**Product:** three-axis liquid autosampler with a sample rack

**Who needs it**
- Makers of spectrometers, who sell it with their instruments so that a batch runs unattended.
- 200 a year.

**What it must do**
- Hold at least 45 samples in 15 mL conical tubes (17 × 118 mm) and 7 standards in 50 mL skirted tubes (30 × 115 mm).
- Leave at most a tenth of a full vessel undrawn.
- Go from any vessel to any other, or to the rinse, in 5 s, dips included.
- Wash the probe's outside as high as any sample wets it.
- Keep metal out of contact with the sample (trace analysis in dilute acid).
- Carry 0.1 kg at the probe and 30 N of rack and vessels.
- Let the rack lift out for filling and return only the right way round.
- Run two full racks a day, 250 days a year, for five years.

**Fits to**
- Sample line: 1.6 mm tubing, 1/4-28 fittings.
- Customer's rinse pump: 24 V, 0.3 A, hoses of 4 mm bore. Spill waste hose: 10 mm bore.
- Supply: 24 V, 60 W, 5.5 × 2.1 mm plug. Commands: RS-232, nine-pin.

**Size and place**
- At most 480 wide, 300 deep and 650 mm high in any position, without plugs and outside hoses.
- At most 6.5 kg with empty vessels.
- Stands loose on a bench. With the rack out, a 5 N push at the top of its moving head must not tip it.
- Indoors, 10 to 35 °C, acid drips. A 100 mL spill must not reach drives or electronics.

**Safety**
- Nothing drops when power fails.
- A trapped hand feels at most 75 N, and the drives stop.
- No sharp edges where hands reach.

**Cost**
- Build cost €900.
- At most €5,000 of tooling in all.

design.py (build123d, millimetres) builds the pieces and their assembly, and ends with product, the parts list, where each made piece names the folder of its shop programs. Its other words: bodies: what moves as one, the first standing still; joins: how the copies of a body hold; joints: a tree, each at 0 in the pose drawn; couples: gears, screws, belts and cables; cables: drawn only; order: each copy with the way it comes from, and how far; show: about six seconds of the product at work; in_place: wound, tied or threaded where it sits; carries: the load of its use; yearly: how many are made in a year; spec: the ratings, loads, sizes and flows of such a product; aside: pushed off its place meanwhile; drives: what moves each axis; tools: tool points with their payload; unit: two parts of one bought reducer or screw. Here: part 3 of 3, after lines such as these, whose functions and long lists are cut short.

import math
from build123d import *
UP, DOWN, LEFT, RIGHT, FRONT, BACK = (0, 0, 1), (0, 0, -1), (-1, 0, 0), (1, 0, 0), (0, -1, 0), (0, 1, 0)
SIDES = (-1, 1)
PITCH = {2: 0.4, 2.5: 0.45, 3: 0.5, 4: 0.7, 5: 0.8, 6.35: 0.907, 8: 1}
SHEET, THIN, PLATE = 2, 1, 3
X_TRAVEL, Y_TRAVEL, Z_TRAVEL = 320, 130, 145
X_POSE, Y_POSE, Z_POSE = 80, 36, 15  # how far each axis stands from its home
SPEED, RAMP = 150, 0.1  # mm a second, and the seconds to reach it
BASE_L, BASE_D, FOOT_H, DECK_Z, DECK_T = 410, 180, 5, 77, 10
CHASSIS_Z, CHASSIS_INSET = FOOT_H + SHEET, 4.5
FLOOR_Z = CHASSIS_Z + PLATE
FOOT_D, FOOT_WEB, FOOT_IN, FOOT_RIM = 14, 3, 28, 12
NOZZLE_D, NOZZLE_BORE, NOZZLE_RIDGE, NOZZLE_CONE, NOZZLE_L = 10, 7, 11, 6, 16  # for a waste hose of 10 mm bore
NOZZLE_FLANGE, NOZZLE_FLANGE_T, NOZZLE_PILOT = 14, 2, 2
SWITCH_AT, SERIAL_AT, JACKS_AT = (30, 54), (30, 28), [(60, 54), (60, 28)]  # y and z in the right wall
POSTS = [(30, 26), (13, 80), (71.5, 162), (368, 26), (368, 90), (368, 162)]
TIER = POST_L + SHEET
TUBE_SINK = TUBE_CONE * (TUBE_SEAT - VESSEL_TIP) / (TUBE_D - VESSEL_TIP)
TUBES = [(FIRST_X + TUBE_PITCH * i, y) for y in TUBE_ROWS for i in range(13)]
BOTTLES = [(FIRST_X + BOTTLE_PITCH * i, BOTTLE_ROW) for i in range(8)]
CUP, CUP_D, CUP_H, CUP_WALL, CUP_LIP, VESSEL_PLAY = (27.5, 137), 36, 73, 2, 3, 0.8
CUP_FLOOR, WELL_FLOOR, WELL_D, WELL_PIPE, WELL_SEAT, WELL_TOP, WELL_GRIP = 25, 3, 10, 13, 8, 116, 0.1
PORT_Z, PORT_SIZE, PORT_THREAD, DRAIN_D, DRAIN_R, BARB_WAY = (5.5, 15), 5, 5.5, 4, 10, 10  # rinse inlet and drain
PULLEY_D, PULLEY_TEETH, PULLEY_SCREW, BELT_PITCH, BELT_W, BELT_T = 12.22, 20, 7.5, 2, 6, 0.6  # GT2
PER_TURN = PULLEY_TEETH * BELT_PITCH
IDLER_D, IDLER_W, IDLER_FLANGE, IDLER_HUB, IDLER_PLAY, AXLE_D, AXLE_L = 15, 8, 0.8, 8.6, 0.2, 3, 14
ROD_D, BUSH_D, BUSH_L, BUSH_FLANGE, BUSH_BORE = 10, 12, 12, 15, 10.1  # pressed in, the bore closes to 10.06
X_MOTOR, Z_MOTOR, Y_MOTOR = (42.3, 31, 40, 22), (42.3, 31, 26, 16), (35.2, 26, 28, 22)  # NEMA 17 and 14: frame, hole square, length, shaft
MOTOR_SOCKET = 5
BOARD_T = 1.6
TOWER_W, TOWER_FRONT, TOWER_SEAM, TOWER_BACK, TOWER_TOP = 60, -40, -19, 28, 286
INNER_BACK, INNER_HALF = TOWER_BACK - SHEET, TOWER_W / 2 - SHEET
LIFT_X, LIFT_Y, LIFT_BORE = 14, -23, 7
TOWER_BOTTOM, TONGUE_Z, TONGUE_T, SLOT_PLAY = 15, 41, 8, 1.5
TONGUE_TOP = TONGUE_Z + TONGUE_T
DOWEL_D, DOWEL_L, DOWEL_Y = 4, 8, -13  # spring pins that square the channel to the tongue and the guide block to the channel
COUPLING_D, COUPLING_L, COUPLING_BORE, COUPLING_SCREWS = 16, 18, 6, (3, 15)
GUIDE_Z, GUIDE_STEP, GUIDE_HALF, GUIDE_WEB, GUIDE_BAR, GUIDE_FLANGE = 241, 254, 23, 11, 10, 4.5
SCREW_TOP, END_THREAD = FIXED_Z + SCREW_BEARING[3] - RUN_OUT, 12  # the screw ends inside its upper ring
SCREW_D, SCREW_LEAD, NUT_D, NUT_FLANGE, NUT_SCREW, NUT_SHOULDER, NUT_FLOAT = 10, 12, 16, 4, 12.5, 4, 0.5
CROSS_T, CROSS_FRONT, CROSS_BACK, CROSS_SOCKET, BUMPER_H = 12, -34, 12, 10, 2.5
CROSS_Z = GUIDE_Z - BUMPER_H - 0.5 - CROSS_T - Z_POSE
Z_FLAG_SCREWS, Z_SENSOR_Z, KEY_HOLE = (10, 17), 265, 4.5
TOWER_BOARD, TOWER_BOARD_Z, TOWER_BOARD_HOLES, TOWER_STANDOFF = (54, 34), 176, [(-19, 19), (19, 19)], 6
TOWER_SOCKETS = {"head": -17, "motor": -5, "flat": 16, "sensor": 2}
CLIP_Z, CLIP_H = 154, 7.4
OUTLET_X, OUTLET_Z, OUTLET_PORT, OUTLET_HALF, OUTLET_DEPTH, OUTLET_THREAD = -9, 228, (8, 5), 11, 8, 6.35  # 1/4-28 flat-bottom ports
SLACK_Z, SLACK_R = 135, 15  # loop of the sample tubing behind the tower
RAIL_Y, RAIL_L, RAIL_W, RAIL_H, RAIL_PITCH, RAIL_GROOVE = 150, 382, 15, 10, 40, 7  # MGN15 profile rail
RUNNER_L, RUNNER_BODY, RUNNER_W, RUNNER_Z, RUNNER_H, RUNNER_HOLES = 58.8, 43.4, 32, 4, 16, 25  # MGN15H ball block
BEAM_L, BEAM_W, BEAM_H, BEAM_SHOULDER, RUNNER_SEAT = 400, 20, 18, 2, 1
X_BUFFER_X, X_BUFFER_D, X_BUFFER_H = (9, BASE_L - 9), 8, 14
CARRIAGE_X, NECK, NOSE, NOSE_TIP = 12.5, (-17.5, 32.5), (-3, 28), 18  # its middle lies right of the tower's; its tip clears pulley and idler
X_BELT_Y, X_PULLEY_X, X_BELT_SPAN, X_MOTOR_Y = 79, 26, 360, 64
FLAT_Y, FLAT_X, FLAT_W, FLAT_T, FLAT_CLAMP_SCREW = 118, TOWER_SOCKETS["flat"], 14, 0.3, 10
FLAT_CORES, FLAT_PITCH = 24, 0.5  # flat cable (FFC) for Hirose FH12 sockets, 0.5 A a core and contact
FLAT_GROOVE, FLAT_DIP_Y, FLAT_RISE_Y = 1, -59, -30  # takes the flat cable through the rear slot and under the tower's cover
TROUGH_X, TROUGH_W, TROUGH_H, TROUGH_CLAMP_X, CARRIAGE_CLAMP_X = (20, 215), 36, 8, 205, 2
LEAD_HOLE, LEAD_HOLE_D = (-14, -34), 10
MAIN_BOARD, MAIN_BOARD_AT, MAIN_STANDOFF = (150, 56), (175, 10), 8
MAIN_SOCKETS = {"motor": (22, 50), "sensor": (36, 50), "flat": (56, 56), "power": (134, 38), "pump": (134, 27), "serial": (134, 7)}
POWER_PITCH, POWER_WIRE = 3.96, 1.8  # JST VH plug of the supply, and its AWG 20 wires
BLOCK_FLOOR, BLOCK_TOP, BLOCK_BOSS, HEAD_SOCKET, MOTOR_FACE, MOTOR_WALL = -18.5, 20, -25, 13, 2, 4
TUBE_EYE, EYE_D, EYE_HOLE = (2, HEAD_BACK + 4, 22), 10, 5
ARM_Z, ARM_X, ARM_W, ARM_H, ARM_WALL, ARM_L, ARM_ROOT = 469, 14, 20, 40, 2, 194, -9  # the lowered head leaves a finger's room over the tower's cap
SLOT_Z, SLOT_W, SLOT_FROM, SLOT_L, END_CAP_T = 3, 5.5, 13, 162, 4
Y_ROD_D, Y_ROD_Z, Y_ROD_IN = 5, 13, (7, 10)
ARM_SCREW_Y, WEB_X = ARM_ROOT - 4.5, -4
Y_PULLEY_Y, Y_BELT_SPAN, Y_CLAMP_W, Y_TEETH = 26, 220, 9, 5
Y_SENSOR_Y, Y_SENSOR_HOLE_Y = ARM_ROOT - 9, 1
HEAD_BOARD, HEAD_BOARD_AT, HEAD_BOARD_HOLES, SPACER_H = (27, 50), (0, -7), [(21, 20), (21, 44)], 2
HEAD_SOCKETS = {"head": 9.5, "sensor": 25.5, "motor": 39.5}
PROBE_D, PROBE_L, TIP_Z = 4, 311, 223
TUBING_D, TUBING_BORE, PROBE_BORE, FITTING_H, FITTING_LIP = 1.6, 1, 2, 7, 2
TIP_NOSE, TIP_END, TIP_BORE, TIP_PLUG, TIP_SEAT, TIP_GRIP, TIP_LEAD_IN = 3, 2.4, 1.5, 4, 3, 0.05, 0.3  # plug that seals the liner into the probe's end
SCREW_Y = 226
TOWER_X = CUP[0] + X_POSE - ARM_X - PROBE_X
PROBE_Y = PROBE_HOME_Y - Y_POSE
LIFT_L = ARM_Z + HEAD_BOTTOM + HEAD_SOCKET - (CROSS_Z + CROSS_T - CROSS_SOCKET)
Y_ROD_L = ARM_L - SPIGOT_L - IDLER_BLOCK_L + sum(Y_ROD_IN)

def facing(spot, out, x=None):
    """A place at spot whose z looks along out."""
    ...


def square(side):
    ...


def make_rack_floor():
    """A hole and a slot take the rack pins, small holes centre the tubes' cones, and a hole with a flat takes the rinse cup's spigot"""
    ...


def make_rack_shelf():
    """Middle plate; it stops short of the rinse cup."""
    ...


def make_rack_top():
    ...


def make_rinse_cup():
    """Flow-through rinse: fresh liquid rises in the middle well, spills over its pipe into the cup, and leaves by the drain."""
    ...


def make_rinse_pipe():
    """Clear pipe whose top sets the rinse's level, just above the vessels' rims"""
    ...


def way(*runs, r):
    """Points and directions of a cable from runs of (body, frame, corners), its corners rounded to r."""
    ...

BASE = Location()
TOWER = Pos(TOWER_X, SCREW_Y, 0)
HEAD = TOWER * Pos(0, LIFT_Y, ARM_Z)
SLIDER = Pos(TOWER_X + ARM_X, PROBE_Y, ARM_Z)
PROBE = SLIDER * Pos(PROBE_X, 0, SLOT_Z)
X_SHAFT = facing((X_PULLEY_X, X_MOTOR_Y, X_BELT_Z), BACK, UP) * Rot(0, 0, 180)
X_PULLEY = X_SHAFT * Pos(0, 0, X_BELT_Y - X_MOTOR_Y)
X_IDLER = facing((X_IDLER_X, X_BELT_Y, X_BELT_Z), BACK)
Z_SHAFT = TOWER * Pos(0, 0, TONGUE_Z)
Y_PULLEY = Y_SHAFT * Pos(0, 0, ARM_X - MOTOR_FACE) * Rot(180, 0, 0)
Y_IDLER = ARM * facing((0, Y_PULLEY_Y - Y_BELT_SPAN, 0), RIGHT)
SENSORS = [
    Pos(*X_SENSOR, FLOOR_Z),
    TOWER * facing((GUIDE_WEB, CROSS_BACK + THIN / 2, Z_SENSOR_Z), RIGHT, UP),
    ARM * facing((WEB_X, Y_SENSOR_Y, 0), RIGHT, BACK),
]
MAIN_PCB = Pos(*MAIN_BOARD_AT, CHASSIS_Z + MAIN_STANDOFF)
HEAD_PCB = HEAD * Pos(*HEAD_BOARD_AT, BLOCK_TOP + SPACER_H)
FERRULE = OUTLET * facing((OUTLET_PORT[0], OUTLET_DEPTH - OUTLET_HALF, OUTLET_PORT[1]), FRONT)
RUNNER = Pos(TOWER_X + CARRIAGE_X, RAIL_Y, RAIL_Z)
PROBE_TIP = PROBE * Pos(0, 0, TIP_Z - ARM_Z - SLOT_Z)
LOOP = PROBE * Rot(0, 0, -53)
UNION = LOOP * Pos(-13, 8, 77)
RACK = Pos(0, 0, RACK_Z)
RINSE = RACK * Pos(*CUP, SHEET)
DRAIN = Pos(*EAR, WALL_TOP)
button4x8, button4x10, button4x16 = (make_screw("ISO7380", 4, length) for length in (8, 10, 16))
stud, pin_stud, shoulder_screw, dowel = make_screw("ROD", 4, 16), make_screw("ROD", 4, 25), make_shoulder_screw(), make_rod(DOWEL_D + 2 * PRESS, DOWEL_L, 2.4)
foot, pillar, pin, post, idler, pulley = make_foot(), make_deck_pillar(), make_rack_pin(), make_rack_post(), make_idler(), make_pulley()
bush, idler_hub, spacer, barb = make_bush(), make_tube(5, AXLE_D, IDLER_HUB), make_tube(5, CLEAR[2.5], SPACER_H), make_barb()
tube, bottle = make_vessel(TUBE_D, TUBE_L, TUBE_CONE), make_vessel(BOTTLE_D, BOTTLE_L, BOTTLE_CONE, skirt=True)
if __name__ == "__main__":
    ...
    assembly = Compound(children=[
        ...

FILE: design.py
        RACK * make_rack_floor(),  # Rack floor-1
        RACK * Pos(0, 0, TIER) * make_rack_shelf(),  # Rack shelf-1
        RACK * Pos(0, 0, 2 * TIER) * make_rack_top(),  # Rack top-1
        *[RACK * Pos(x, y, SHEET + tier * TIER) * post for tier in (0, 1) for x, y in POSTS],  # Rack post
        *[RACK * Pos(x, y, TIER + SHEET / 2 + 8) * stud for x, y in POSTS],  # Rack stud
        *[RACK * facing((x, y, z), out) * button4x8 for z, out in ((0, DOWN), (2 * TIER + SHEET, UP)) for x, y in POSTS],  # Rack screw
        RINSE * make_rinse_cup(),  # Rinse cup-1
        RINSE * Pos(0, 0, CUP_FLOOR - WELL_SEAT) * make_rinse_pipe(),  # Rinse pipe-1
        *[RINSE * facing((-CUP_D / 2, 0, z), LEFT, BACK) * barb for z in PORT_Z],  # Rinse barb
        *[RACK * Pos(x, y, SHEET - TUBE_SINK) * tube for x, y in TUBES],  # Sample tube

        *[RACK * Pos(x, y, SHEET) * bottle for x, y in BOTTLES],  # Standard bottle
    ])


def copies(name, *numbers):
    return [f"{name}-{n}" for n in numbers]


def first(name, count):
    return copies(name, *range(1, count + 1))


def put(names, way_in, travel):
    return {"put": [names] if isinstance(names, str) else names, "from": way_in, "travel": travel}


def start(*names):
    return {"put": list(names)}


def made(name, material, finish):
    return {name: {"folder": name.lower().replace(" ", "_"), "material": material, "finish": finish}}


def bought(what, *names, **more):
    return {name: {"bought": what, **more} for name in names}


def screws(size, *names):
    return bought(size, *names, finish="stainless steel")


def thread(d, begin, end, male=False):
    return {"male": male, "d": d, "pitch": PITCH[d], "from": begin, "to": end}


def stepper(axis, size, rating, grams):
    name = f"hybrid stepper motor {size[0]:.0f} mm, 1.8 deg, {rating}"
    holes = [thread(3, [x, y, 0], [x, y, -5.5]) for x, y in square(size[1])]
    return bought(name, f"{axis} motor", finish="black paint", material="steel", grams=0.8 * grams, threads=holes) | bought(name, f"{axis} rotor", finish="steel", material="steel", grams=0.2 * grams)


def motor_with_pulley(axis, n, out):
    return {"group": f"{axis} drive", "steps": [start(f"{axis} motor-1", f"{axis} rotor-1"), put(f"Pulley-{n}", out, 25), put(f"Pulley screw-{n}", DOWN, 12)]}


def spot(place):
    return list(place.position)


CREAM, BRIGHT, GREY = "#dcdfd8 paint", "aluminium", "#8f9a9e paint"
SHEET_ALLOY, BAR_ALLOY, STAINLESS, ACETAL = "aluminium 5052-H32", "aluminium 6061-T6", "stainless steel 304", "acetal (POM)"
RAIL_SET = f"linear guide MGN15H, stainless, light preload: profile rail {RAIL_L} long with its ball block"
IDLER_SET = f"GT2 idler pulley {IDLER_D} x {IDLER_HUB}, {AXLE_D} mm bore, with two ball bearings"
LEAD_SET = f"lead screw Tr{SCREW_D} x {SCREW_LEAD}, stainless, ends machined, with flanged polymer nut"
PROBE_TOP = TIP_Z + TIP_NOSE + PROBE_L + FITTING_H - ARM_Z - SLOT_Z
# Every dip takes the whole stroke, to 15 mm above a vessel's bottom. A full tube, whose level the probe raises by 5.4 mm, wets 80.4 mm of it; the rinse washes 100.2.
DIP = Z_POSE - Z_TRAVEL
FLAT_LOW, FLAT_HIGH = FLOOR_Z + THIN + FLAT_T / 2, TONGUE_TOP + FLAT_T / 2
FLAT_R = (FLAT_HIGH - FLAT_LOW) / 2
FLAT_LOOP_X = TOWER_X + NOSE[0] - X_POSE / 2 - FLAT_R - 1


def visits(*places):
    moves, here = [], (PROBE.position.X, PROBE_Y)
    step = lambda move, far: {"move": move, "seconds": round(far / SPEED + RAMP, 2), "steady": True}
    for place in places:
        over = {"x": place[0] - PROBE.position.X, "y": PROBE_Y - place[1]}
        moves += [step(over, max(abs(a - b) for a, b in zip(here, place))), step({"z": DIP}, -DIP), step({"z": 0}, -DIP)]
        here = place
    return moves


def flat_cable(side):
    """One edge: main board, a 45 degree fold, trough, rolling loop, a second such fold, the groove in the tongue, tower board.

    The edge at +x on the main board arrives at -x on the tower board; both are pin 1.
    """
    x, y, rise = MAIN_BOARD_AT[0] + MAIN_SOCKETS["flat"][0] + side, FLAT_Y - side, FLAT_X - side
    flat, sunk, back, face = FLAT_Y - SCREW_Y, FLAT_HIGH - FLAT_GROOVE, INNER_BACK - 1, TOWER_BACK - TOWER_STANDOFF - BOARD_T - 1
    return [
        *way(("base", MAIN_PCB * Pos(*MAIN_SOCKETS["flat"]), [(side, -2, BOARD_T + 1), (side, 6, BOARD_T + 1)]), ("base", BASE, [(x, 86, FLAT_LOW), (x, 92, FLAT_LOW)]), r=5),
        *way(("base", BASE, [(x, y - 5, FLAT_LOW), (x, y, FLAT_LOW), (TROUGH_CLAMP_X - 6, y, FLAT_LOW)]), r=1),
        *way(("base", BASE, [(FLAT_LOOP_X + FLAT_R + 5, y, FLAT_LOW), (FLAT_LOOP_X, y, FLAT_LOW), (FLAT_LOOP_X, y, FLAT_HIGH), (FLAT_LOOP_X + FLAT_R + 5, y, FLAT_HIGH)]), r=FLAT_R),
        *way(("tower", TOWER, [(CARRIAGE_CLAMP_X - 6, flat - side, FLAT_HIGH), (rise, flat - side, FLAT_HIGH), (rise, flat + 9, FLAT_HIGH)]), r=1),
        *way(("tower", TOWER, [
            (rise, flat + 15, FLAT_HIGH), (rise, FLAT_DIP_Y + 3, FLAT_HIGH), (rise, FLAT_DIP_Y + 8, sunk), (rise, FLAT_RISE_Y - 9, sunk), (rise, FLAT_RISE_Y - 4, FLAT_HIGH), (rise, back, FLAT_HIGH),
            (rise, back, TOWER_BOARD_Z - 40), (rise, face, TOWER_BOARD_Z - 15), (rise, face, TOWER_BOARD_Z + 2),
        ]), r=3),
    ]


product = {
    "name": "Three-axis liquid autosampler with sample rack",
    "yearly": 200,
    "pieces": {
        **made("Chassis", SHEET_ALLOY, BRIGHT), **made("Base shell", SHEET_ALLOY, CREAM), **made("Rear panel", SHEET_ALLOY, CREAM),
        **made("Deck", "PP", "#dcdfd8 plastic"), **made("Deck pillar", BAR_ALLOY, BRIGHT),
        **made("Rail beam", BAR_ALLOY, BRIGHT), **made("Motor bracket", SHEET_ALLOY, BRIGHT), **made("Idler bracket", SHEET_ALLOY, BRIGHT),
        **made("Rack pin", ACETAL, "black plastic"), **made("Carriage", BAR_ALLOY, BRIGHT), **made("X belt clamp", BAR_ALLOY, BRIGHT),
        **made("X flag", STAINLESS, "stainless steel"), **made("Cable trough", STAINLESS, "stainless steel"), **made("Cable clamp", ACETAL, "black plastic"),
        **made("Tower channel", SHEET_ALLOY, CREAM), **made("Tower cover", SHEET_ALLOY, "#6f8bb0 paint"), **made("Tower cap", SHEET_ALLOY, CREAM),
        **made("Bearing plate", BAR_ALLOY, BRIGHT), **made("Guide block", BAR_ALLOY, BRIGHT), **made("Crosshead", BAR_ALLOY, BRIGHT), **made("Z flag", STAINLESS, "stainless steel"),
        **made("Head block", BAR_ALLOY, BRIGHT), **made("Head cover", "PA12", CREAM), **made("Arm", "aluminium 6063-T6", CREAM),
        **made("End cap", "ABS", "#eceee8 plastic"), **made("Idler block", BAR_ALLOY, BRIGHT), **made("Slider", ACETAL, "black plastic"),
        **made("Y belt clamp", BAR_ALLOY, BRIGHT), **made("Probe holder", ACETAL, "black plastic"),
        **made("Probe guide", "PVC", "#7f9088 plastic"), **made("Probe", "carbon fibre", "black plastic"),
        **made("Rack floor", SHEET_ALLOY, GREY), **made("Rack shelf", SHEET_ALLOY, GREY), **made("Rack top", SHEET_ALLOY, GREY),
        **made("Rack post", BAR_ALLOY, BRIGHT), **made("Rinse cup", "PP", "clear"),
        **made("Main board", "FR4", "green plastic"), **made("Tower board", "FR4", "green plastic"), **made("Head board", "FR4", "green plastic"),
        **made("Socket plate", SHEET_ALLOY, BRIGHT), **made("Rinse pipe", "PP", "clear"),
        **made("Drain nozzle", "PP", "black plastic"), **made("Bearing retainer", SHEET_ALLOY, BRIGHT), **made("Probe tip", "PTFE", "#cfe0f4 plastic"),
        **stepper("X", X_MOTOR, "0.30 N m, 1 A", 280), **stepper("Z", Z_MOTOR, "0.20 N m, 0.8 A", 150), **stepper("Y", Y_MOTOR, "0.10 N m, 0.5 A", 130),
        **bought("GT2 timing pulley, 20 teeth, 5 mm bore", "Pulley", finish=BRIGHT, material="aluminium", grams=6, threads=[thread(3, [8, 0, -PULLEY_SCREW], [2.5, 0, -PULLEY_SCREW])]),
        **bought(f"GT2 timing belt {2 * X_BELT_SPAN + PER_TURN} x {BELT_W}", "X belt", finish="black rubber", material="rubber", grams=6),
        # The Y belt's two ends meet in its clamp; it is drawn endless
        **bought(f"GT2 open timing belt {2 * Y_BELT_SPAN + PER_TURN} x {BELT_W}", "Y belt", finish="black rubber", material="rubber", grams=4),
        **bought(LEAD_SET, "Lead screw", finish="stainless steel", material="stainless steel", grams=90, threads=[thread(4, [0, 0, SCREW_TOP], [0, 0, SCREW_TOP - END_THREAD])]),
        **bought(LEAD_SET, "Lead nut", finish="#d8c890 plastic", material="acetal", grams=5),
        **bought("Oldham coupling 16 x 18, blind bores 5 and 6", "Coupling", finish=BRIGHT, material="aluminium", grams=8, threads=[thread(3, [8, 0, z], [3, 0, z]) for z in COUPLING_SCREWS]),
        **bought(RAIL_SET, "X rail", finish="stainless steel", material="stainless steel", grams=405),
        **bought(RAIL_SET, "X block", finish="stainless steel", material="stainless steel", grams=92, threads=[thread(3, [x, y, RUNNER_H], [x, y, RUNNER_H - 4]) for x, y in square(RUNNER_HOLES)]),
        **bought(f"hardened and ground stainless shaft {Y_ROD_D} h6 x {Y_ROD_L}", "Y rod", finish="stainless steel", material="stainless steel", grams=27),
        **bought(f"anodised hollow aluminium shaft {ROD_D} h8 x {LIFT_BORE} x {LIFT_L:g}", "Lift tube", finish="#eef2f4 paint", material="aluminium", grams=27),
        **bought(f"flanged polymer bush {ROD_D} x {BUSH_D} x {BUSH_L}, bore E10 once pressed in", "Z bush", finish="#d8c890 plastic", material="acetal", grams=1),
        **bought(IDLER_SET, "Idler", finish=BRIGHT, material="aluminium", grams=3), **bought(IDLER_SET, "Idler hub", finish="steel", material="steel", grams=1),
        **bought("BEARING 686", "Screw bearing inner", "Screw bearing outer"), **bought(f"ISO2338 {AXLE_D}x{AXLE_L}", "Idler axle"),
        **bought(f"slotted spring pin ISO 8752 {DOWEL_D} x {DOWEL_L}", "Tower pin", finish="stainless steel", material="stainless steel", grams=0.5),
        **bought(f"shoulder screw {NUT_SHOULDER} x {NUT_FLANGE}, M3", "Lead nut screw", finish="stainless steel", material="stainless steel", grams=1.5, threads=[thread(3, [0, 0, 0], [0, 0, -7], True)]),
        **bought(f"rubber buffer {X_BUFFER_D} x {X_BUFFER_H} on a steel sleeve, for M3", "X buffer", finish="black rubber", material="rubber", grams=1),
        **bought("ORING 4.5x1.5", "Y buffer"), **bought("FOOT 8x2.5", "Z buffer"),
        **bought("slotted light barrier sensor 5 V, 3 mm gap, with lead and plug", "Light barrier", finish="black plastic", material="PC", grams=2),
        **bought("SWITCH rocker", "Power switch"), **bought("JACK 5.5x2.1", "Jack"), **bought("ISO4035 M8x1", "Jack nut"),
        **bought("D-sub DE-9 socket, solder cups", "Serial socket", finish="zinc steel", material="steel", grams=7),
        **bought("D-sub jack screw, M3 x 6 to 4-40", "Socket screw", finish="zinc steel", material="steel", grams=1, threads=[thread(3, [0, 0, 0], [0, 0, -6], True)]),
        **bought("M8 circular panel socket, 3 poles, 3 A", "Pump socket", finish="zinc steel", material="brass", grams=4, threads=[thread(8, [0, 0, 0], [0, 0, -8], True)]),
        **bought("self-adhesive nylon clip for 3 mm cable", "Cable clip", finish="white plastic", material="PA6", grams=0.5),
        **bought(f"screw-on rubber foot {FOOT_D} x {CHASSIS_Z}", "Foot", finish="black rubber", material="rubber", grams=1),
        **bought(f"split nylon cable grommet for a {LEAD_HOLE_D} mm hole", "Carriage grommet", finish="black plastic", material="PA6", grams=0.3),
        **bought(f"split nylon cable grommet for a {LIFT_BORE} mm hole", "Head grommet", finish="black plastic", material="PA6", grams=0.2),
        **bought("nylon spacer 2.7 x 5 x 2", "Board spacer", finish="white plastic", material="PA6", grams=0.1),
        **bought("knurled thumb screw M3 x 10", "Thumb screw", finish="black plastic", material="PA6", grams=1, threads=[thread(3, [0, 0, 0], [0, 0, -10], True)]),
        **bought("push-on reducing fitting, 4 to 1.6 mm tubing", "Probe fitting", finish="#16389a plastic", material="PP", grams=1),
        **bought(f"PTFE tubing {TUBING_D} x {TUBING_BORE}", "Probe liner", finish="#cfe0f4 plastic", material="PTFE", grams=1),
        # The barbs are sealed with PTFE tape; their hoses, which belong to the outside pump and the waste bottle, leave over the base's left end
        **bought("PP hose barb M5 for 4 mm bore hose", "Rinse barb", finish="white plastic", material="PP", grams=0.3, threads=[thread(PORT_SIZE, [0, 0, 0], [0, 0, -4], True)]),
        **bought("PTFE union for 1.6 mm tubing", "Tube union", finish="white plastic", material="PTFE", grams=2),
        **bought("PEEK union 1/4-28 with mounting hole", "Outlet union", finish="#d8c890 plastic", material="PEEK", grams=4, threads=[
            thread(OUTLET_THREAD, *([OUTLET_PORT[0], s * y, OUTLET_PORT[1]] for y in (OUTLET_HALF, OUTLET_HALF - OUTLET_DEPTH))) for s in SIDES]),
        **bought("flangeless nut 1/4-28 with ferrule, for 1.6 mm tubing", "Outlet fitting", finish="white plastic", material="PEEK", grams=1, threads=[thread(OUTLET_THREAD, [0, 0, OUTLET_DEPTH + 2], [0, 0, 2], True)]),
        **bought("conical sample tube 15 mL, 17 x 118", "Sample tube", finish="clear", material="PP", grams=5, prop=True),
        **bought("skirted sample tube 50 mL, 30 x 115", "Standard bottle", finish="#3cc0d4 clear", material="PP", grams=9, prop=True),
        **bought("CLINCH M4", "Case nut", "Panel nut", "Deck nut"), **bought("CLINCH M3", "Bracket nut", "Outlet nut"), **bought("INSERT M3x5", "Cover insert"),
        **bought(f"STANDOFF M3x{MAIN_STANDOFF}", "Main standoff"), **bought(f"STANDOFF M3x{TOWER_STANDOFF}", "Tower standoff"), **bought("ROD M4x16", "Rack stud"), **bought("ROD M4x25", "Pin stud"),
        **screws("ISO4762 M2x5", "Barrier screw", "Z flag screw"), **screws("ISO4762 M2x16", "Holder screw"),
        **screws("ISO4762 M3x8", "Z motor screw", "Y motor screw"), **screws("ISO4762 M3x12", "X clamp screw", "Rail screw"), **screws("ISO4762 M3x16", "Idler screw"),
        **screws("ISO7380 M2.5x8", "Head board screw"), **screws("ISO7380 M3x4", "Trough screw"), **screws("ISO10511 M3", "Idler nut"),
        **screws("ISO7380 M3x6", "Main board screw", "Tower board screw", "X motor screw", "X flag screw"), **screws("ISO7380 M3x16", "Outlet screw"), **screws("ISO7380 M3x20", "Buffer screw"),
        **screws("ISO7380 M3x8", "Cable clamp screw", "Tension screw", "Channel side screw", "Channel screw", "Tower cover screw", "Arm screw", "Cover side screw", "Carriage screw", "Retainer screw"),
        **screws("ISO7380 M4x8", "Case screw", "Rack screw", "Foot screw"), **screws("ISO7380 M4x10", "Pillar screw", "Journal screw"), **screws("ISO7380 M4x16", "Deck screw"),
        **screws("ISO10642 M2x8", "Y clamp screw"), **screws("ISO10642 M3x8", "Motor bracket screw"),
        **screws("ISO10642 M3x10", "Beam screw", "Tower cap screw", "Cover bottom screw"),
        # Studs, the journal screw, and set screws in metal go in with threadlocker
        **screws("ISO4026 M3x5", "Pulley screw", "Coupling screw", "Y rod screw"), **screws("ISO4026 M3x6", "Guide screw"), **screws("ISO4026 M4x6", "Crosshead screw", "Head screw"),
    },
    "bodies": {
        "base": ["Chassis-1"],
        "tower": [
            "Carriage-1", "X block-1", *first("Carriage screw", 4), "X belt clamp-1", *first("X clamp screw", 2), "X flag-1", *first("X flag screw", 2), "Cable clamp-2", *copies("Cable clamp screw", 3, 4),
            "Z motor-1", *first("Z motor screw", 4), "Tower channel-1", *first("Tower pin", 5), *first("Channel side screw", 4), *first("Channel screw", 8), "Bearing plate-1", "Guide block-1",
            *first("Z bush", 4), *first("Screw bearing outer", 2), "Bearing retainer-1", *first("Retainer screw", 2), *first("Z buffer", 2), "Tower cover-1", *first("Tower cover screw", 2), "Tower cap-1", *first("Tower cap screw", 2),
            "Tower board-1", *first("Tower standoff", 2), *first("Tower board screw", 2), "Light barrier-2", *copies("Barrier screw", 3, 4), "Outlet union-1", "Outlet fitting-1", "Outlet screw-1", "Outlet nut-1", "Carriage grommet-1", "Cable clip-1",
        ],
        "head": [
            "Head block-1", "Crosshead-1", "Lead nut-1", *first("Lead nut screw", 2), "Z flag-1", *first("Z flag screw", 2), *first("Lift tube", 2), *first("Crosshead screw", 2),
            *first("Head screw", 2), "Y motor-1", *first("Y motor screw", 4), *first("Y rod", 2), *first("Y rod screw", 4), *first("Y buffer", 2), "Idler block-1", "Idler axle-1",
            "Idler hub-2", "Y belt-1", "Arm-1", *first("Arm screw", 2), "End cap-1",
            "Light barrier-3", *copies("Barrier screw", 5, 6), "Head board-1", *first("Board spacer", 2), *first("Head board screw", 2),
            "Head cover-1", "Cover insert-1", "Cover bottom screw-1", "Cover side screw-1", *first("Head grommet", 3),
        ],
        # The union hangs on the sample tubing, which holds it
        "holder": ["Slider-1", "Y belt clamp-1", "Y clamp screw-1", "Probe holder-1", *first("Holder screw", 2), "Thumb screw-1", "Probe guide-1", "Guide screw-1", "Probe-1", "Probe tip-1", "Probe liner-1", "Probe fitting-1", "Tube union-1"],
        "x rotor": ["X rotor-1", "Pulley-1", "Pulley screw-1"],
        "x idler": ["Idler-1"],
        "z rotor": ["Z rotor-1", "Coupling-1", *first("Coupling screw", 2), "Lead screw-1", "Journal screw-1", *first("Screw bearing inner", 2)],
        "y rotor": ["Y rotor-1", "Pulley-2", "Pulley screw-2"],
        "y idler": ["Idler-2"],
    },
    "joins": [
        *[[name, "Chassis-1", "press"] for name in first("Case nut", 10) + first("Main standoff", 6)],
        *[[name, "Rear panel-1", "press"] for name in first("Deck nut", 2) + first("Panel nut", 4)],
        *[[name, angle, "press"] for name, angle in zip(first("Bracket nut", 4), ["Motor bracket-1"] * 2 + ["Idler bracket-1"] * 2)],
        *[[name, "Tower channel-1", "press"] for name in first("Tower standoff", 2) + first("Tower pin", 5) + ["Outlet nut-1"]],
        *[[name, "Carriage-1", "press"] for name in first("Tower pin", 3) + ["Carriage grommet-1"]],
        *[[name, "Guide block-1", "press"] for name in first("Z bush", 4) + copies("Tower pin", 4, 5)],
        # The journals are k5 in these rings, which lie against the screw's shoulders; they are drawn at their nominal size
        *[[name, "Lead screw-1", "press"] for name in first("Screw bearing inner", 2)],
        # Only the upper bearing locates the screw: the retainer clamps its outer ring, and the journal screw its inner one
        ["Screw bearing outer-2", "Guide block-1", "press"],
        *[[name, "Y rod-2", "press"] for name in first("Y buffer", 2)],
        ["Z buffer-1", "Bearing plate-1", "glue"], ["Z buffer-2", "Guide block-1", "glue"], ["Cable clip-1", "Tower channel-1", "glue"], ["End cap-1", "Arm-1", "glue"],
        # The knurled insert is melted in
        ["Idler axle-1", "Idler block-1", "press"], ["Cover insert-1", "Head cover-1", "press"], ["Power switch-1", "Base shell-1", "snap"],
        ["Head grommet-1", "Crosshead-1", "press"], *[[name, "Head block-1", "press"] for name in copies("Head grommet", 2, 3)],
        *[[end, name, "press"] for end in ("Probe tip-1", "Probe fitting-1") for name in ("Probe-1", "Probe liner-1")],
        # The nozzle's flange is spin-welded to the ear's underside
        ["Drain nozzle-1", "Deck-1", "weld"], ["Rinse pipe-1", "Rinse cup-1", "press"],
        *[[name, "Deck-1", "rests"] for name in first("Rack screw", 6)],
        *[[name, "Rack floor-1", "rests"] for name in ["Rinse cup-1"] + first("Sample tube", len(TUBES)) + first("Standard bottle", len(BOTTLES))],
    ],
    "joints": [
        {"name": "x", "type": "slide", "on": "base", "moves": "tower", "at": spot(RUNNER * Pos(0, 0, RAIL_GROOVE)), "axis": RIGHT, "range": [-X_POSE, X_TRAVEL - X_POSE]},
        {"name": "z", "type": "slide", "on": "tower", "moves": "head", "at": spot(TOWER * Pos(0, LIFT_Y, TOWER_TOP)), "axis": UP, "range": [DIP, Z_POSE]},
        {"name": "y", "type": "slide", "on": "head", "moves": "holder", "at": spot(SLIDER), "axis": FRONT, "range": [-Y_POSE, Y_TRAVEL - Y_POSE]},
        {"name": "x rotor", "type": "hinge", "on": "base", "moves": "x rotor", "at": spot(X_PULLEY), "axis": BACK},
        {"name": "x idler", "type": "hinge", "on": "base", "moves": "x idler", "at": spot(X_IDLER), "axis": BACK},
        {"name": "z rotor", "type": "hinge", "on": "tower", "moves": "z rotor", "at": spot(Z_SHAFT), "axis": UP},
        {"name": "y rotor", "type": "hinge", "on": "head", "moves": "y rotor", "at": spot(Y_PULLEY), "axis": RIGHT},
        {"name": "y idler", "type": "hinge", "on": "head", "moves": "y idler", "at": spot(Y_IDLER), "axis": RIGHT},
    ],
    # Each belt clamp is fast to a slide and is no wheel: the slide goes 40 mm for a turn of the pulley
    "couples": [
        {"follows": "x rotor", "drive": "x", "ratio": 360 / PER_TURN, "between": ["Pulley-1", "X belt clamp-1"], "belt": "X belt-1"},
        {"follows": "x idler", "drive": "x rotor", "between": ["Idler-1", "Pulley-1"], "belt": "X belt-1"},
        {"follows": "z rotor", "drive": "z", "ratio": -360 / SCREW_LEAD, "between": ["Lead screw-1", "Lead nut-1"], "unit": True},
        {"follows": "y rotor", "drive": "y", "ratio": 360 / PER_TURN, "between": ["Pulley-2", "Y belt clamp-1"], "belt": "Y belt-1"},
        {"follows": "y idler", "drive": "y rotor", "between": ["Idler-2", "Pulley-2"], "belt": "Y belt-1"},
    ],
    # Peak: holding torque over the pulley's pitch radius, or through the screw at 55% efficiency. Rated: the same at full speed.
    # Z at full speed is 750 rpm, 14 V of back-EMF and 0.12 N m; lifting asks 17 N. Blocked, the head presses with 65 N at most, and the driver's stall output stops it.
    # Without power, the Z motor's detent torque of 8 mN m holds the head, which turns the screw back with 5 mN m at most.
    "drives": [
        {"joint": "x", "by": ["X motor-1", "X rotor-1"], "rated": 30, "peak": 47, "speed": SPEED, "brake": False},
        {"joint": "z", "by": ["Z motor-1", "Z rotor-1"], "rated": 34, "peak": 57, "speed": SPEED, "brake": False},
        {"joint": "y", "by": ["Y motor-1", "Y rotor-1"], "rated": 10, "peak": 15, "speed": SPEED, "brake": False},
    ],
    "tools": [{"on": "Probe-1", "at": [PROBE.position.X, PROBE_Y, TIP_Z], "payload_kg": 0.1}],
    # Supply: 24 V, 2.5 A from an outside unit -> Jack-1 -> Power switch -> main board (a plug that fits no other socket, 2 A fuse, reverse diode). The switch cuts all drives.
    # 5 V, 0.1 A from the main board's regulator: controller, RS-232 transceiver, driver logic and the three light barriers.
    # X motor, 1 A: driver U4, its own lead. X light barrier: input X_HOME, its own lead.
    # Z motor, 0.8 A (1.13 A peak): driver U5 -> flat cable, three cores to each coil wire -> tower board -> lead with a 2 A JST PH plug. Z light barrier: lead -> tower board -> flat cable -> Z_HOME.
    # Y motor, 0.5 A (0.71 A peak): driver U6 -> flat cable, two cores to each coil wire -> tower board -> head cable -> head board -> lead. Y light barrier: the same way to Y_HOME.
    # Each driver's stall output goes to the controller, which then stops all three axes.
    # Outside rinse pump, 24 V, 0.3 A: resettable fuse F2 (0.5 A) and switch Q1 -> Pump socket; it feeds the rinse cup's lower barb, and the upper one drains to waste.
    # Commands: Serial socket -> transceiver U3. No brakes, encoders or fans.
    "cables": [
        # Supply jack to switch, switch to board, and the supply's return
        {"d": POWER_WIRE, "finish": "red plastic", "through": way(("base", BASE, [(BASE_L - 13, JACKS_AT[0][0] - 1.5, JACKS_AT[0][1]), (BASE_L - 28, JACKS_AT[0][0] - 1.5, JACKS_AT[0][1]), (BASE_L - 28, SWITCH_AT[0] + 3.5, SWITCH_AT[1]), (BASE_L - 17.1, SWITCH_AT[0] + 3.5, SWITCH_AT[1])]), r=6)},
        {"d": POWER_WIRE, "finish": "red plastic", "through": way(("base", BASE, [(BASE_L - 17.1, SWITCH_AT[0] - 3.5, SWITCH_AT[1]), (BASE_L - 40, SWITCH_AT[0] - 3.5, SWITCH_AT[1])]), ("base", MAIN_PCB * Pos(*MAIN_SOCKETS["power"]), [(0, -POWER_PITCH / 2, z) for z in (39, BOARD_T)]), r=8)},
        {"d": POWER_WIRE, "finish": "black plastic", "through": way(("base", BASE, [(BASE_L - 13, JACKS_AT[0][0] + 1.5, JACKS_AT[0][1]), (BASE_L - 40, JACKS_AT[0][0] + 1.5, JACKS_AT[0][1])]), ("base", MAIN_PCB * Pos(*MAIN_SOCKETS["power"]), [(0, POWER_PITCH / 2, z) for z in (39, BOARD_T)]), r=8)},
        # Pump socket and serial socket
        {"d": 2.4, "finish": "grey plastic", "through": way(("base", BASE, [(BASE_L - 13, *JACKS_AT[1]), (BASE_L - 24, *JACKS_AT[1]), (BASE_L - 34, 38, 42)]), ("base", MAIN_PCB * Pos(*MAIN_SOCKETS["pump"]), [(0, 0, 27), (0, 0, BOARD_T)]), r=8)},
        {"d": 2.4, "finish": "grey plastic", "through": way(("base", BASE, [(BASE_L - 8, *SERIAL_AT), (BASE_L - 24, *SERIAL_AT), (BASE_L - 55, 12, 42)]), ("base", MAIN_PCB * Pos(*MAIN_SOCKETS["serial"]), [(0, 0, 27), (0, 0, BOARD_T)]), r=8)},
        # X motor and X light barrier
        {"d": 3, "finish": "black plastic", "through": way(("base", X_SHAFT, [(0, -X_MOTOR[0] / 2 - MOTOR_SOCKET, 4 - X_MOTOR[2]), (0, -40, 4 - X_MOTOR[2])]), ("base", BASE, [(90, 34, 42)]), ("base", MAIN_PCB * Pos(*MAIN_SOCKETS["motor"]), [(0, 0, 27), (0, 0, BOARD_T)]), r=10)},
        {"d": 1.8, "finish": "grey plastic", "through": way(("base", SENSORS[0], [(9, 0, 1.2), (30, 0, 1.2), (100, -4, 1.2)]), ("base", MAIN_PCB * Pos(*MAIN_SOCKETS["sensor"]), [(0, 28, -3.8), (0, 14, -3.8), (0, 14, 17), (0, 0, 17), (0, 0, BOARD_T)]), r=6)},
        # Flat cable, 24 ways, high-flex, pin 1 to pin 1, with its contacts on opposite sides at its two ends; it is taped into the tongue's groove.
        # Its loop rolls with the tower. Only its two edges are drawn
        *[{"d": FLAT_T, "finish": "white plastic", "through": flat_cable(s * (FLAT_CORES - 1) * FLAT_PITCH / 2)} for s in SIDES],
        # Z motor and Z light barrier
        {"d": 2.4, "finish": "black plastic", "through": way(("tower", TOWER, [
            (0, -Z_MOTOR[0] / 2 - MOTOR_SOCKET, TONGUE_Z - Z_MOTOR[2] + 4), (0, LEAD_HOLE[1] - 1, TONGUE_Z - Z_MOTOR[2] + 4), (*LEAD_HOLE, 26), (*LEAD_HOLE, TONGUE_TOP + 4), (-13.5, INNER_BACK - 2, TONGUE_TOP + 4),
            (-13.5, INNER_BACK - 2, 100), (TOWER_SOCKETS["motor"], INNER_BACK - CLIP_H, TOWER_BOARD_Z - 15), (TOWER_SOCKETS["motor"], INNER_BACK - CLIP_H, TOWER_BOARD_Z + 2),
        ]), r=7.5)},
        {"d": 1.8, "finish": "grey plastic", "through": way(("tower", TOWER, [
            (GUIDE_WEB + 1.2, CROSS_BACK + 4, Z_SENSOR_Z - 9), (GUIDE_WEB + 1.2, CROSS_BACK + 4, GUIDE_STEP - 6), (TOWER_SOCKETS["sensor"], INNER_BACK - CLIP_H, GUIDE_STEP - 16), (TOWER_SOCKETS["sensor"], INNER_BACK - CLIP_H, TOWER_BOARD_Z + TOWER_BOARD[1] - 2),
        ]), r=6)},
        # Head cable, 7 cores: it hangs from its clip in a loop, and climbs through the left lift tube before its plug is fitted.
        # The loop sinks by half the lift's stroke, and is drawn fast to the tower
        {"d": 3, "finish": "black plastic", "through": way(
            ("tower", TOWER, [(TOWER_SOCKETS["head"], INNER_BACK - CLIP_H, TOWER_BOARD_Z + 2), (TOWER_SOCKETS["head"], INNER_BACK - CLIP_H, 122), (-LIFT_X, LIFT_Y, 122)]),
            ("head", TOWER, [(-LIFT_X, LIFT_Y, CROSS_Z)]), ("head", HEAD, [(-LIFT_X, 0, -4)]), r=20)
            + way(("head", HEAD, [(-LIFT_X, 0, 0)]), ("head", HEAD_PCB, [(-LIFT_X, -HEAD_BOARD_AT[1], BOARD_T + 1.7), (2, HEAD_SOCKETS["head"], BOARD_T + 1.7)]), r=10)},
        # Y motor and Y light barrier
        {"d": 2.2, "finish": "black plastic", "through": way(
            ("head", HEAD, [(MOTOR_FACE - Y_MOTOR[2] + 4, Y_PULLEY_Y - Y_MOTOR[0] / 2 - MOTOR_SOCKET, 0), (MOTOR_FACE - Y_MOTOR[2] + 4, -5, 0)]),
            ("head", HEAD_PCB, [(MOTOR_FACE - Y_MOTOR[2] + 4, 2, BOARD_T + 1.7), (MOTOR_FACE - Y_MOTOR[2] + 4, HEAD_SOCKETS["motor"], BOARD_T + 1.7), (2, HEAD_SOCKETS["motor"], BOARD_T + 1.7)]), r=6.7)},
        {"d": 2.4, "finish": "black plastic", "through": way(
            ("head", HEAD, [(ARM_X + WEB_X + 1.5, Y_SENSOR_Y + 9, 0), (ARM_X + WEB_X + 4, Y_SENSOR_HOLE_Y + 1, 0), (-7, Y_SENSOR_HOLE_Y + 1, 0), (-7, Y_SENSOR_HOLE_Y + 1, 21)]),
            ("head", HEAD_PCB, [(-7, HEAD_SOCKETS["sensor"], BOARD_T + 0.5), (2, HEAD_SOCKETS["sensor"], BOARD_T + 1.7)]), r=7.3)},
        # Sample tubing, PTFE 1.6 x 1: the probe's liner runs on in a loop to the union; from there the line slides through the eye on the head.
        # A loop behind the tower gives it 150 mm of slack, of which the front row at full height takes 100; the loop is drawn fast to the tower
        {"d": TUBING_D, "finish": "#cfe0f4 plastic", "through": [
            *[["holder", spot(LOOP * Pos(*point)), spot(Rot(LOOP.orientation) * Pos(*heading))] for point, heading in (
                ((0, 0, PROBE_TOP), UP), ((0, 0, PROBE_TOP + 2), UP), ((9, 2, 102), (0.5, 0, 0.87)), ((26, 4, 117), RIGHT), ((35, 6, 106), (-0.15, 0, -1)), ((21, 8, 83), (-0.8, 0, -0.6)),
            )],
            *[["holder", spot(UNION * Pos(s * 14, 0, 0)), spot(Rot(LOOP.orientation) * Pos(*LEFT))] for s in (1, -1)],
            ["head", spot(HEAD * Pos(-10, 16, 64)), (0.2, 0.9, -0.4)], ["head", spot(HEAD * Pos(*TUBE_EYE) * Pos(0, 0, 8)), DOWN], ["head", spot(HEAD * Pos(*TUBE_EYE) * Pos(0, 0, -4)), DOWN],
            ["tower", spot(TOWER * Pos(-5, TOWER_BACK + OUTLET_PORT[1], TOWER_TOP)), DOWN],
            *way(("tower", Pos(FERRULE.position.X, FERRULE.position.Y, 0), [
                (2 * SLACK_R, 0, SLACK_Z + 50), (2 * SLACK_R, 0, SLACK_Z - SLACK_R), (0, 0, SLACK_Z - SLACK_R), (0, 0, FERRULE.position.Z),
            ]), r=SLACK_R),
        ]},
    ],
    "order": [
        start("Chassis-1"), put(first("Case nut", 10), UP, 10), put(first("Main standoff", 6), DOWN, 12),
        put("Main board-1", UP, 20), put(first("Main board screw", 6), UP, 12),
        put("Cable trough-1", UP, 20), put(first("Trough screw", 2), UP, 12), put("Cable clamp-1", UP, 15), put(copies("Cable clamp screw", 1, 2), UP, 12),
        put("Light barrier-1", UP, 15), put(copies("Barrier screw", 1, 2), UP, 12),
        put(first("Deck pillar", 2), UP, 20), put(first("Pillar screw", 2), DOWN, 15),
        motor_with_pulley("X", 1, BACK),
        {"group": "x motor", "steps": [start("Motor bracket-1"), put(copies("Bracket nut", 1, 2), UP, 8), put("@X drive", FRONT, 30), put(first("X motor screw", 4), BACK, 25)]},
        put("@x motor", UP, 20), put(first("Motor bracket screw", 2), DOWN, 15),
        {"group": "x idler", "steps": [start("Idler bracket-1"), put(copies("Bracket nut", 3, 4), UP, 8), put(["Idler-1", "Idler hub-1"], BACK, 20), put("Idler screw-1", BACK, 20), put("Idler nut-1", FRONT, 10)]},
        put("@x idler", UP, 20), put(first("Tension screw", 2), DOWN, 15),
        # The endless belt is slipped over both wheels, and the idler is then drawn out and tightened
        {"put": ["X belt-1"], "in_place": "wound"},
        {"group": "x guide", "steps": [
            start("Rail beam-1"), put(["X rail-1", "X block-1"], UP, 20), put(copies("Rail screw", 1, 2, *range(5, 11)), UP, 20),
            put(copies("Rail screw", 3, 4), UP, 20) | {"aside": {"X block-1": [2 * RAIL_PITCH, 0, 0]}}, put(first("X buffer", 2), UP, 20), put(first("Buffer screw", 2), UP, 25),
        ]},
        put("@x guide", UP, 40), put(first("Beam screw", 5), DOWN, 15),
        {"group": "rear panel", "steps": [start("Rear panel-1"), put(first("Deck nut", 2), DOWN, 8), put(first("Panel nut", 4), UP, 8)]},
        {"put": ["@rear panel"], "path": [[0, 25, 0], [0, 0, 70]]}, put(copies("Case screw", 7, 8, 9, 10), DOWN, 12), put(first("Foot", 4), DOWN, 10), put(first("Foot screw", 4), DOWN, 15),
        {"group": "Z drive", "steps": [start("Z motor-1", "Z rotor-1"), put("Coupling-1", UP, 10), put("Coupling screw-1", RIGHT, 12)]},
        {"group": "channel", "steps": [
            start("Tower channel-1"), put(first("Tower standoff", 2), BACK, 10), put("Outlet nut-1", FRONT, 50), put("Cable clip-1", FRONT, 50), put("Tower board-1", FRONT, 50), put(first("Tower board screw", 2), FRONT, 50),
            put("Outlet union-1", BACK, 15), put("Outlet screw-1", BACK, 20), put("Outlet fitting-1", DOWN, 15),
            put("Bearing plate-1", FRONT, 50), put(copies("Channel screw", 3, 4), BACK, 12), put("Z buffer-1", UP, 10),
        ]},
        {"group": "guide", "steps": [
            start("Guide block-1"), put(copies("Z bush", 1, 2), DOWN, 25), put(copies("Z bush", 3, 4), UP, 25), put(["Screw bearing inner-2", "Screw bearing outer-2"], DOWN, 20),
            put("Bearing retainer-1", DOWN, 20), put(first("Retainer screw", 2), DOWN, 25), put("Z buffer-2", DOWN, 10), put("Light barrier-2", RIGHT, 20), put(copies("Barrier screw", 3, 4), RIGHT, 20),
        ]},
        # Both bearings are pressed onto the lead screw on the bench, with its far end on the anvil; a sleeve reaches the upper inner ring through the guide block
        {"group": "lift", "steps": [
            start("Crosshead-1"), put(["Lead screw-1", "Lead nut-1"], UP, 170), put(first("Lead nut screw", 2), UP, 40), put("Z flag-1", BACK, 10), put(first("Z flag screw", 2), BACK, 10),
            put(first("Lift tube", 2), UP, 20), put(first("Crosshead screw", 2), FRONT, 12), put("Head grommet-1", DOWN, 12), put(["Screw bearing inner-1", "Screw bearing outer-1"], DOWN, 15),
            put("@guide", UP, 230), put("Journal screw-1", UP, 40),
        ]},
        motor_with_pulley("Y", 2, RIGHT),
        {"group": "arm tip", "steps": [start("Idler block-1"), put(["Idler-2", "Idler hub-2"], BACK, 20), put("Idler axle-1", RIGHT, 20)]},
        {"group": "arm", "steps": [start("Arm-1"), put("End cap-1", FRONT, 10)]},

        {"group": "head", "steps": [
            start("Head block-1"), put("Head grommet-2", RIGHT, 30), put("Head grommet-3", UP, 40), put("Light barrier-3", RIGHT, 25), put(copies("Barrier screw", 5, 6), RIGHT, 25), put("@Y drive", LEFT, 40), put(first("Y motor screw", 4), RIGHT, 35),
            put(first("Y rod", 2), FRONT, 15), put(copies("Y rod screw", 1, 2), RIGHT, 12), put("Y buffer-1", FRONT, 170), put("Slider-1", FRONT, 135), put("Y buffer-2", FRONT, 15),
            put("@arm tip", FRONT, 15), {"put": ["Y belt-1"], "in_place": "threaded"},
            put("Y belt clamp-1", RIGHT, 20), put("Y clamp screw-1", LEFT, 15), put(copies("Y rod screw", 3, 4), RIGHT, 12), put("@arm", FRONT, 200), put(first("Arm screw", 2), RIGHT, 15),
            put("Probe holder-1", LEFT, 15), put(first("Holder screw", 2), LEFT, 25),
            put(first("Board spacer", 2), UP, 10), put("Head board-1", UP, 10), put(first("Head board screw", 2), UP, 12),
        ]},
        {"group": "head cover", "steps": [start("Head cover-1"), put("Cover insert-1", DOWN, 12)]},
        # Tower and head are built and tested aside; the carriage's nose then goes in through the rear slot and drops onto the ball block
        {"group": "tower", "steps": [
            start("Carriage-1"), put("Carriage grommet-1", DOWN, 20), put("@Z drive", DOWN, 35), put(first("Z motor screw", 4), UP, 15),
            put("@channel", BACK, 80), put("Tower pin-1", BACK, 12), put("Tower pin-2", LEFT, 12), put("Tower pin-3", RIGHT, 12),
            put(copies("Channel screw", 1, 2), BACK, 12), put(copies("Channel side screw", 1, 2), LEFT, 12), put(copies("Channel side screw", 3, 4), RIGHT, 12),
            # The lift slips into the floating seat and the coupling without force; the coupling is tightened once the guide block is pinned
            put("@lift", UP, 230), put(copies("Tower pin", 4, 5), BACK, 12), put(copies("Channel screw", 5, 6, 7, 8), BACK, 12), put("Coupling screw-2", RIGHT, 35),
            {"put": ["Tower cover-1"], "path": [[0, 0, 1], [0, -3, 0], [0, 0, 25], [0, -40, 0]]}, put(first("Tower cover screw", 2), FRONT, 12),
            put("Tower cap-1", UP, 180), put(first("Tower cap screw", 2), UP, 15),
            put("@head", UP, 20), put("Head screw-1", LEFT, 15), put("Head screw-2", RIGHT, 15),
            put("@head cover", UP, 60), put("Cover bottom screw-1", DOWN, 15), put("Cover side screw-1", RIGHT, 12),
        ]},
        {"put": ["@tower"], "path": [[0, 0, RUNNER_SEAT + 0.5], [0, 180, 0]]}, put(first("Carriage screw", 4), UP, 40),
        {"put": ["X belt clamp-1"], "path": [[0, 0, -3], [0, -35, 0]]}, put(first("X clamp screw", 2), UP, 18),
        put("X flag-1", UP, 40), put(first("X flag screw", 2), UP, 12), put("Cable clamp-2", UP, 15), put(copies("Cable clamp screw", 3, 4), UP, 15),
        put("Base shell-1", FRONT, 170), put(first("Case screw", 6), DOWN, 12),
        put("Power switch-1", RIGHT, 25), put(["Jack-1", "Pump socket-1"], RIGHT, 20), put(first("Jack nut", 2), LEFT, 12), put("Serial socket-1", RIGHT, 15), {"put": ["Socket plate-1"], "path": [[-20, 0, 0], [0, 0, 60]]}, put(first("Socket screw", 2), RIGHT, 12),
        {"group": "deck", "steps": [start("Deck-1"), put("Drain nozzle-1", DOWN, 10)]},
        put(first("Pin stud", 2), UP, 15), put("@deck", UP, 25), put(first("Rack pin", 2), UP, 20), put(first("Deck screw", 2), UP, 20),
        {"group": "rack", "steps": [
            start("Rack floor-1"), put(first("Rack post", 6), UP, 10), put(first("Rack screw", 6), DOWN, 12), put(first("Rack stud", 6), UP, 15), put("Rack shelf-1", UP, 15),
            put(copies("Rack post", *range(7, 13)), UP, 15), put("Rack top-1", UP, 10), put(copies("Rack screw", *range(7, 13)), UP, 12),
        ]},
        {"group": "rinse", "steps": [start("Rinse cup-1"), put("Rinse pipe-1", UP, 60), put(first("Rinse barb", 2), LEFT, 10)]},
        put("@rack", UP, 25), put("@rinse", UP, 70), put(first("Sample tube", len(TUBES)), UP, 70), put(first("Standard bottle", len(BOTTLES)), UP, 70),
        # The tip is pushed onto the liner's end; the liner then slides up the probe freely, and only the tip's plug is pressed in
        {"group": "liner", "steps": [start("Probe liner-1"), put("Probe tip-1", DOWN, 10)]},
        {"group": "probe", "steps": [start("Probe-1"), put("@liner", DOWN, 325), put("Probe fitting-1", UP, 20)]},
        put("Probe guide-1", DOWN, 30), put("Guide screw-1", LEFT, 12), put("@probe", UP, 270), put("Thumb screw-1", LEFT, 12), put("Tube union-1", LEFT, 30),
    ],
    "show": visits(BOTTLES[4], CUP, TUBES[-11]),
    "carries": [{"on": ["Rack floor-1"], "newtons": 30}],
    "spec": {
        "size": [None, None, None], "grams": 5330, "volts": 24, "watts": 60,
        # The sample is drawn up the liner; the rinse runs without pressure from the lower barb over the pipe to the upper one; spills leave by the nozzle
        "flows": [
            {"of": "water", "bar": 0, "in": spot(PROBE_TIP * Pos(0, 0, 1)), "out": spot(PROBE * Pos(0, 0, PROBE_TOP - 1)), "bore": 0.8},
            {"of": "water", "bar": 0, **{end: spot(RINSE * Pos(-CUP_D / 2 - 10, 0, z)) for end, z in zip(("in", "out"), PORT_Z)}, "bore": 2},
            {"of": "water", "bar": 0, "in": spot(DRAIN * Pos(0, 0, NOZZLE_PILOT - 1)), "out": spot(DRAIN * Pos(0, 0, 1 - NOZZLE_L)), "bore": 6},
        ],
    },
}
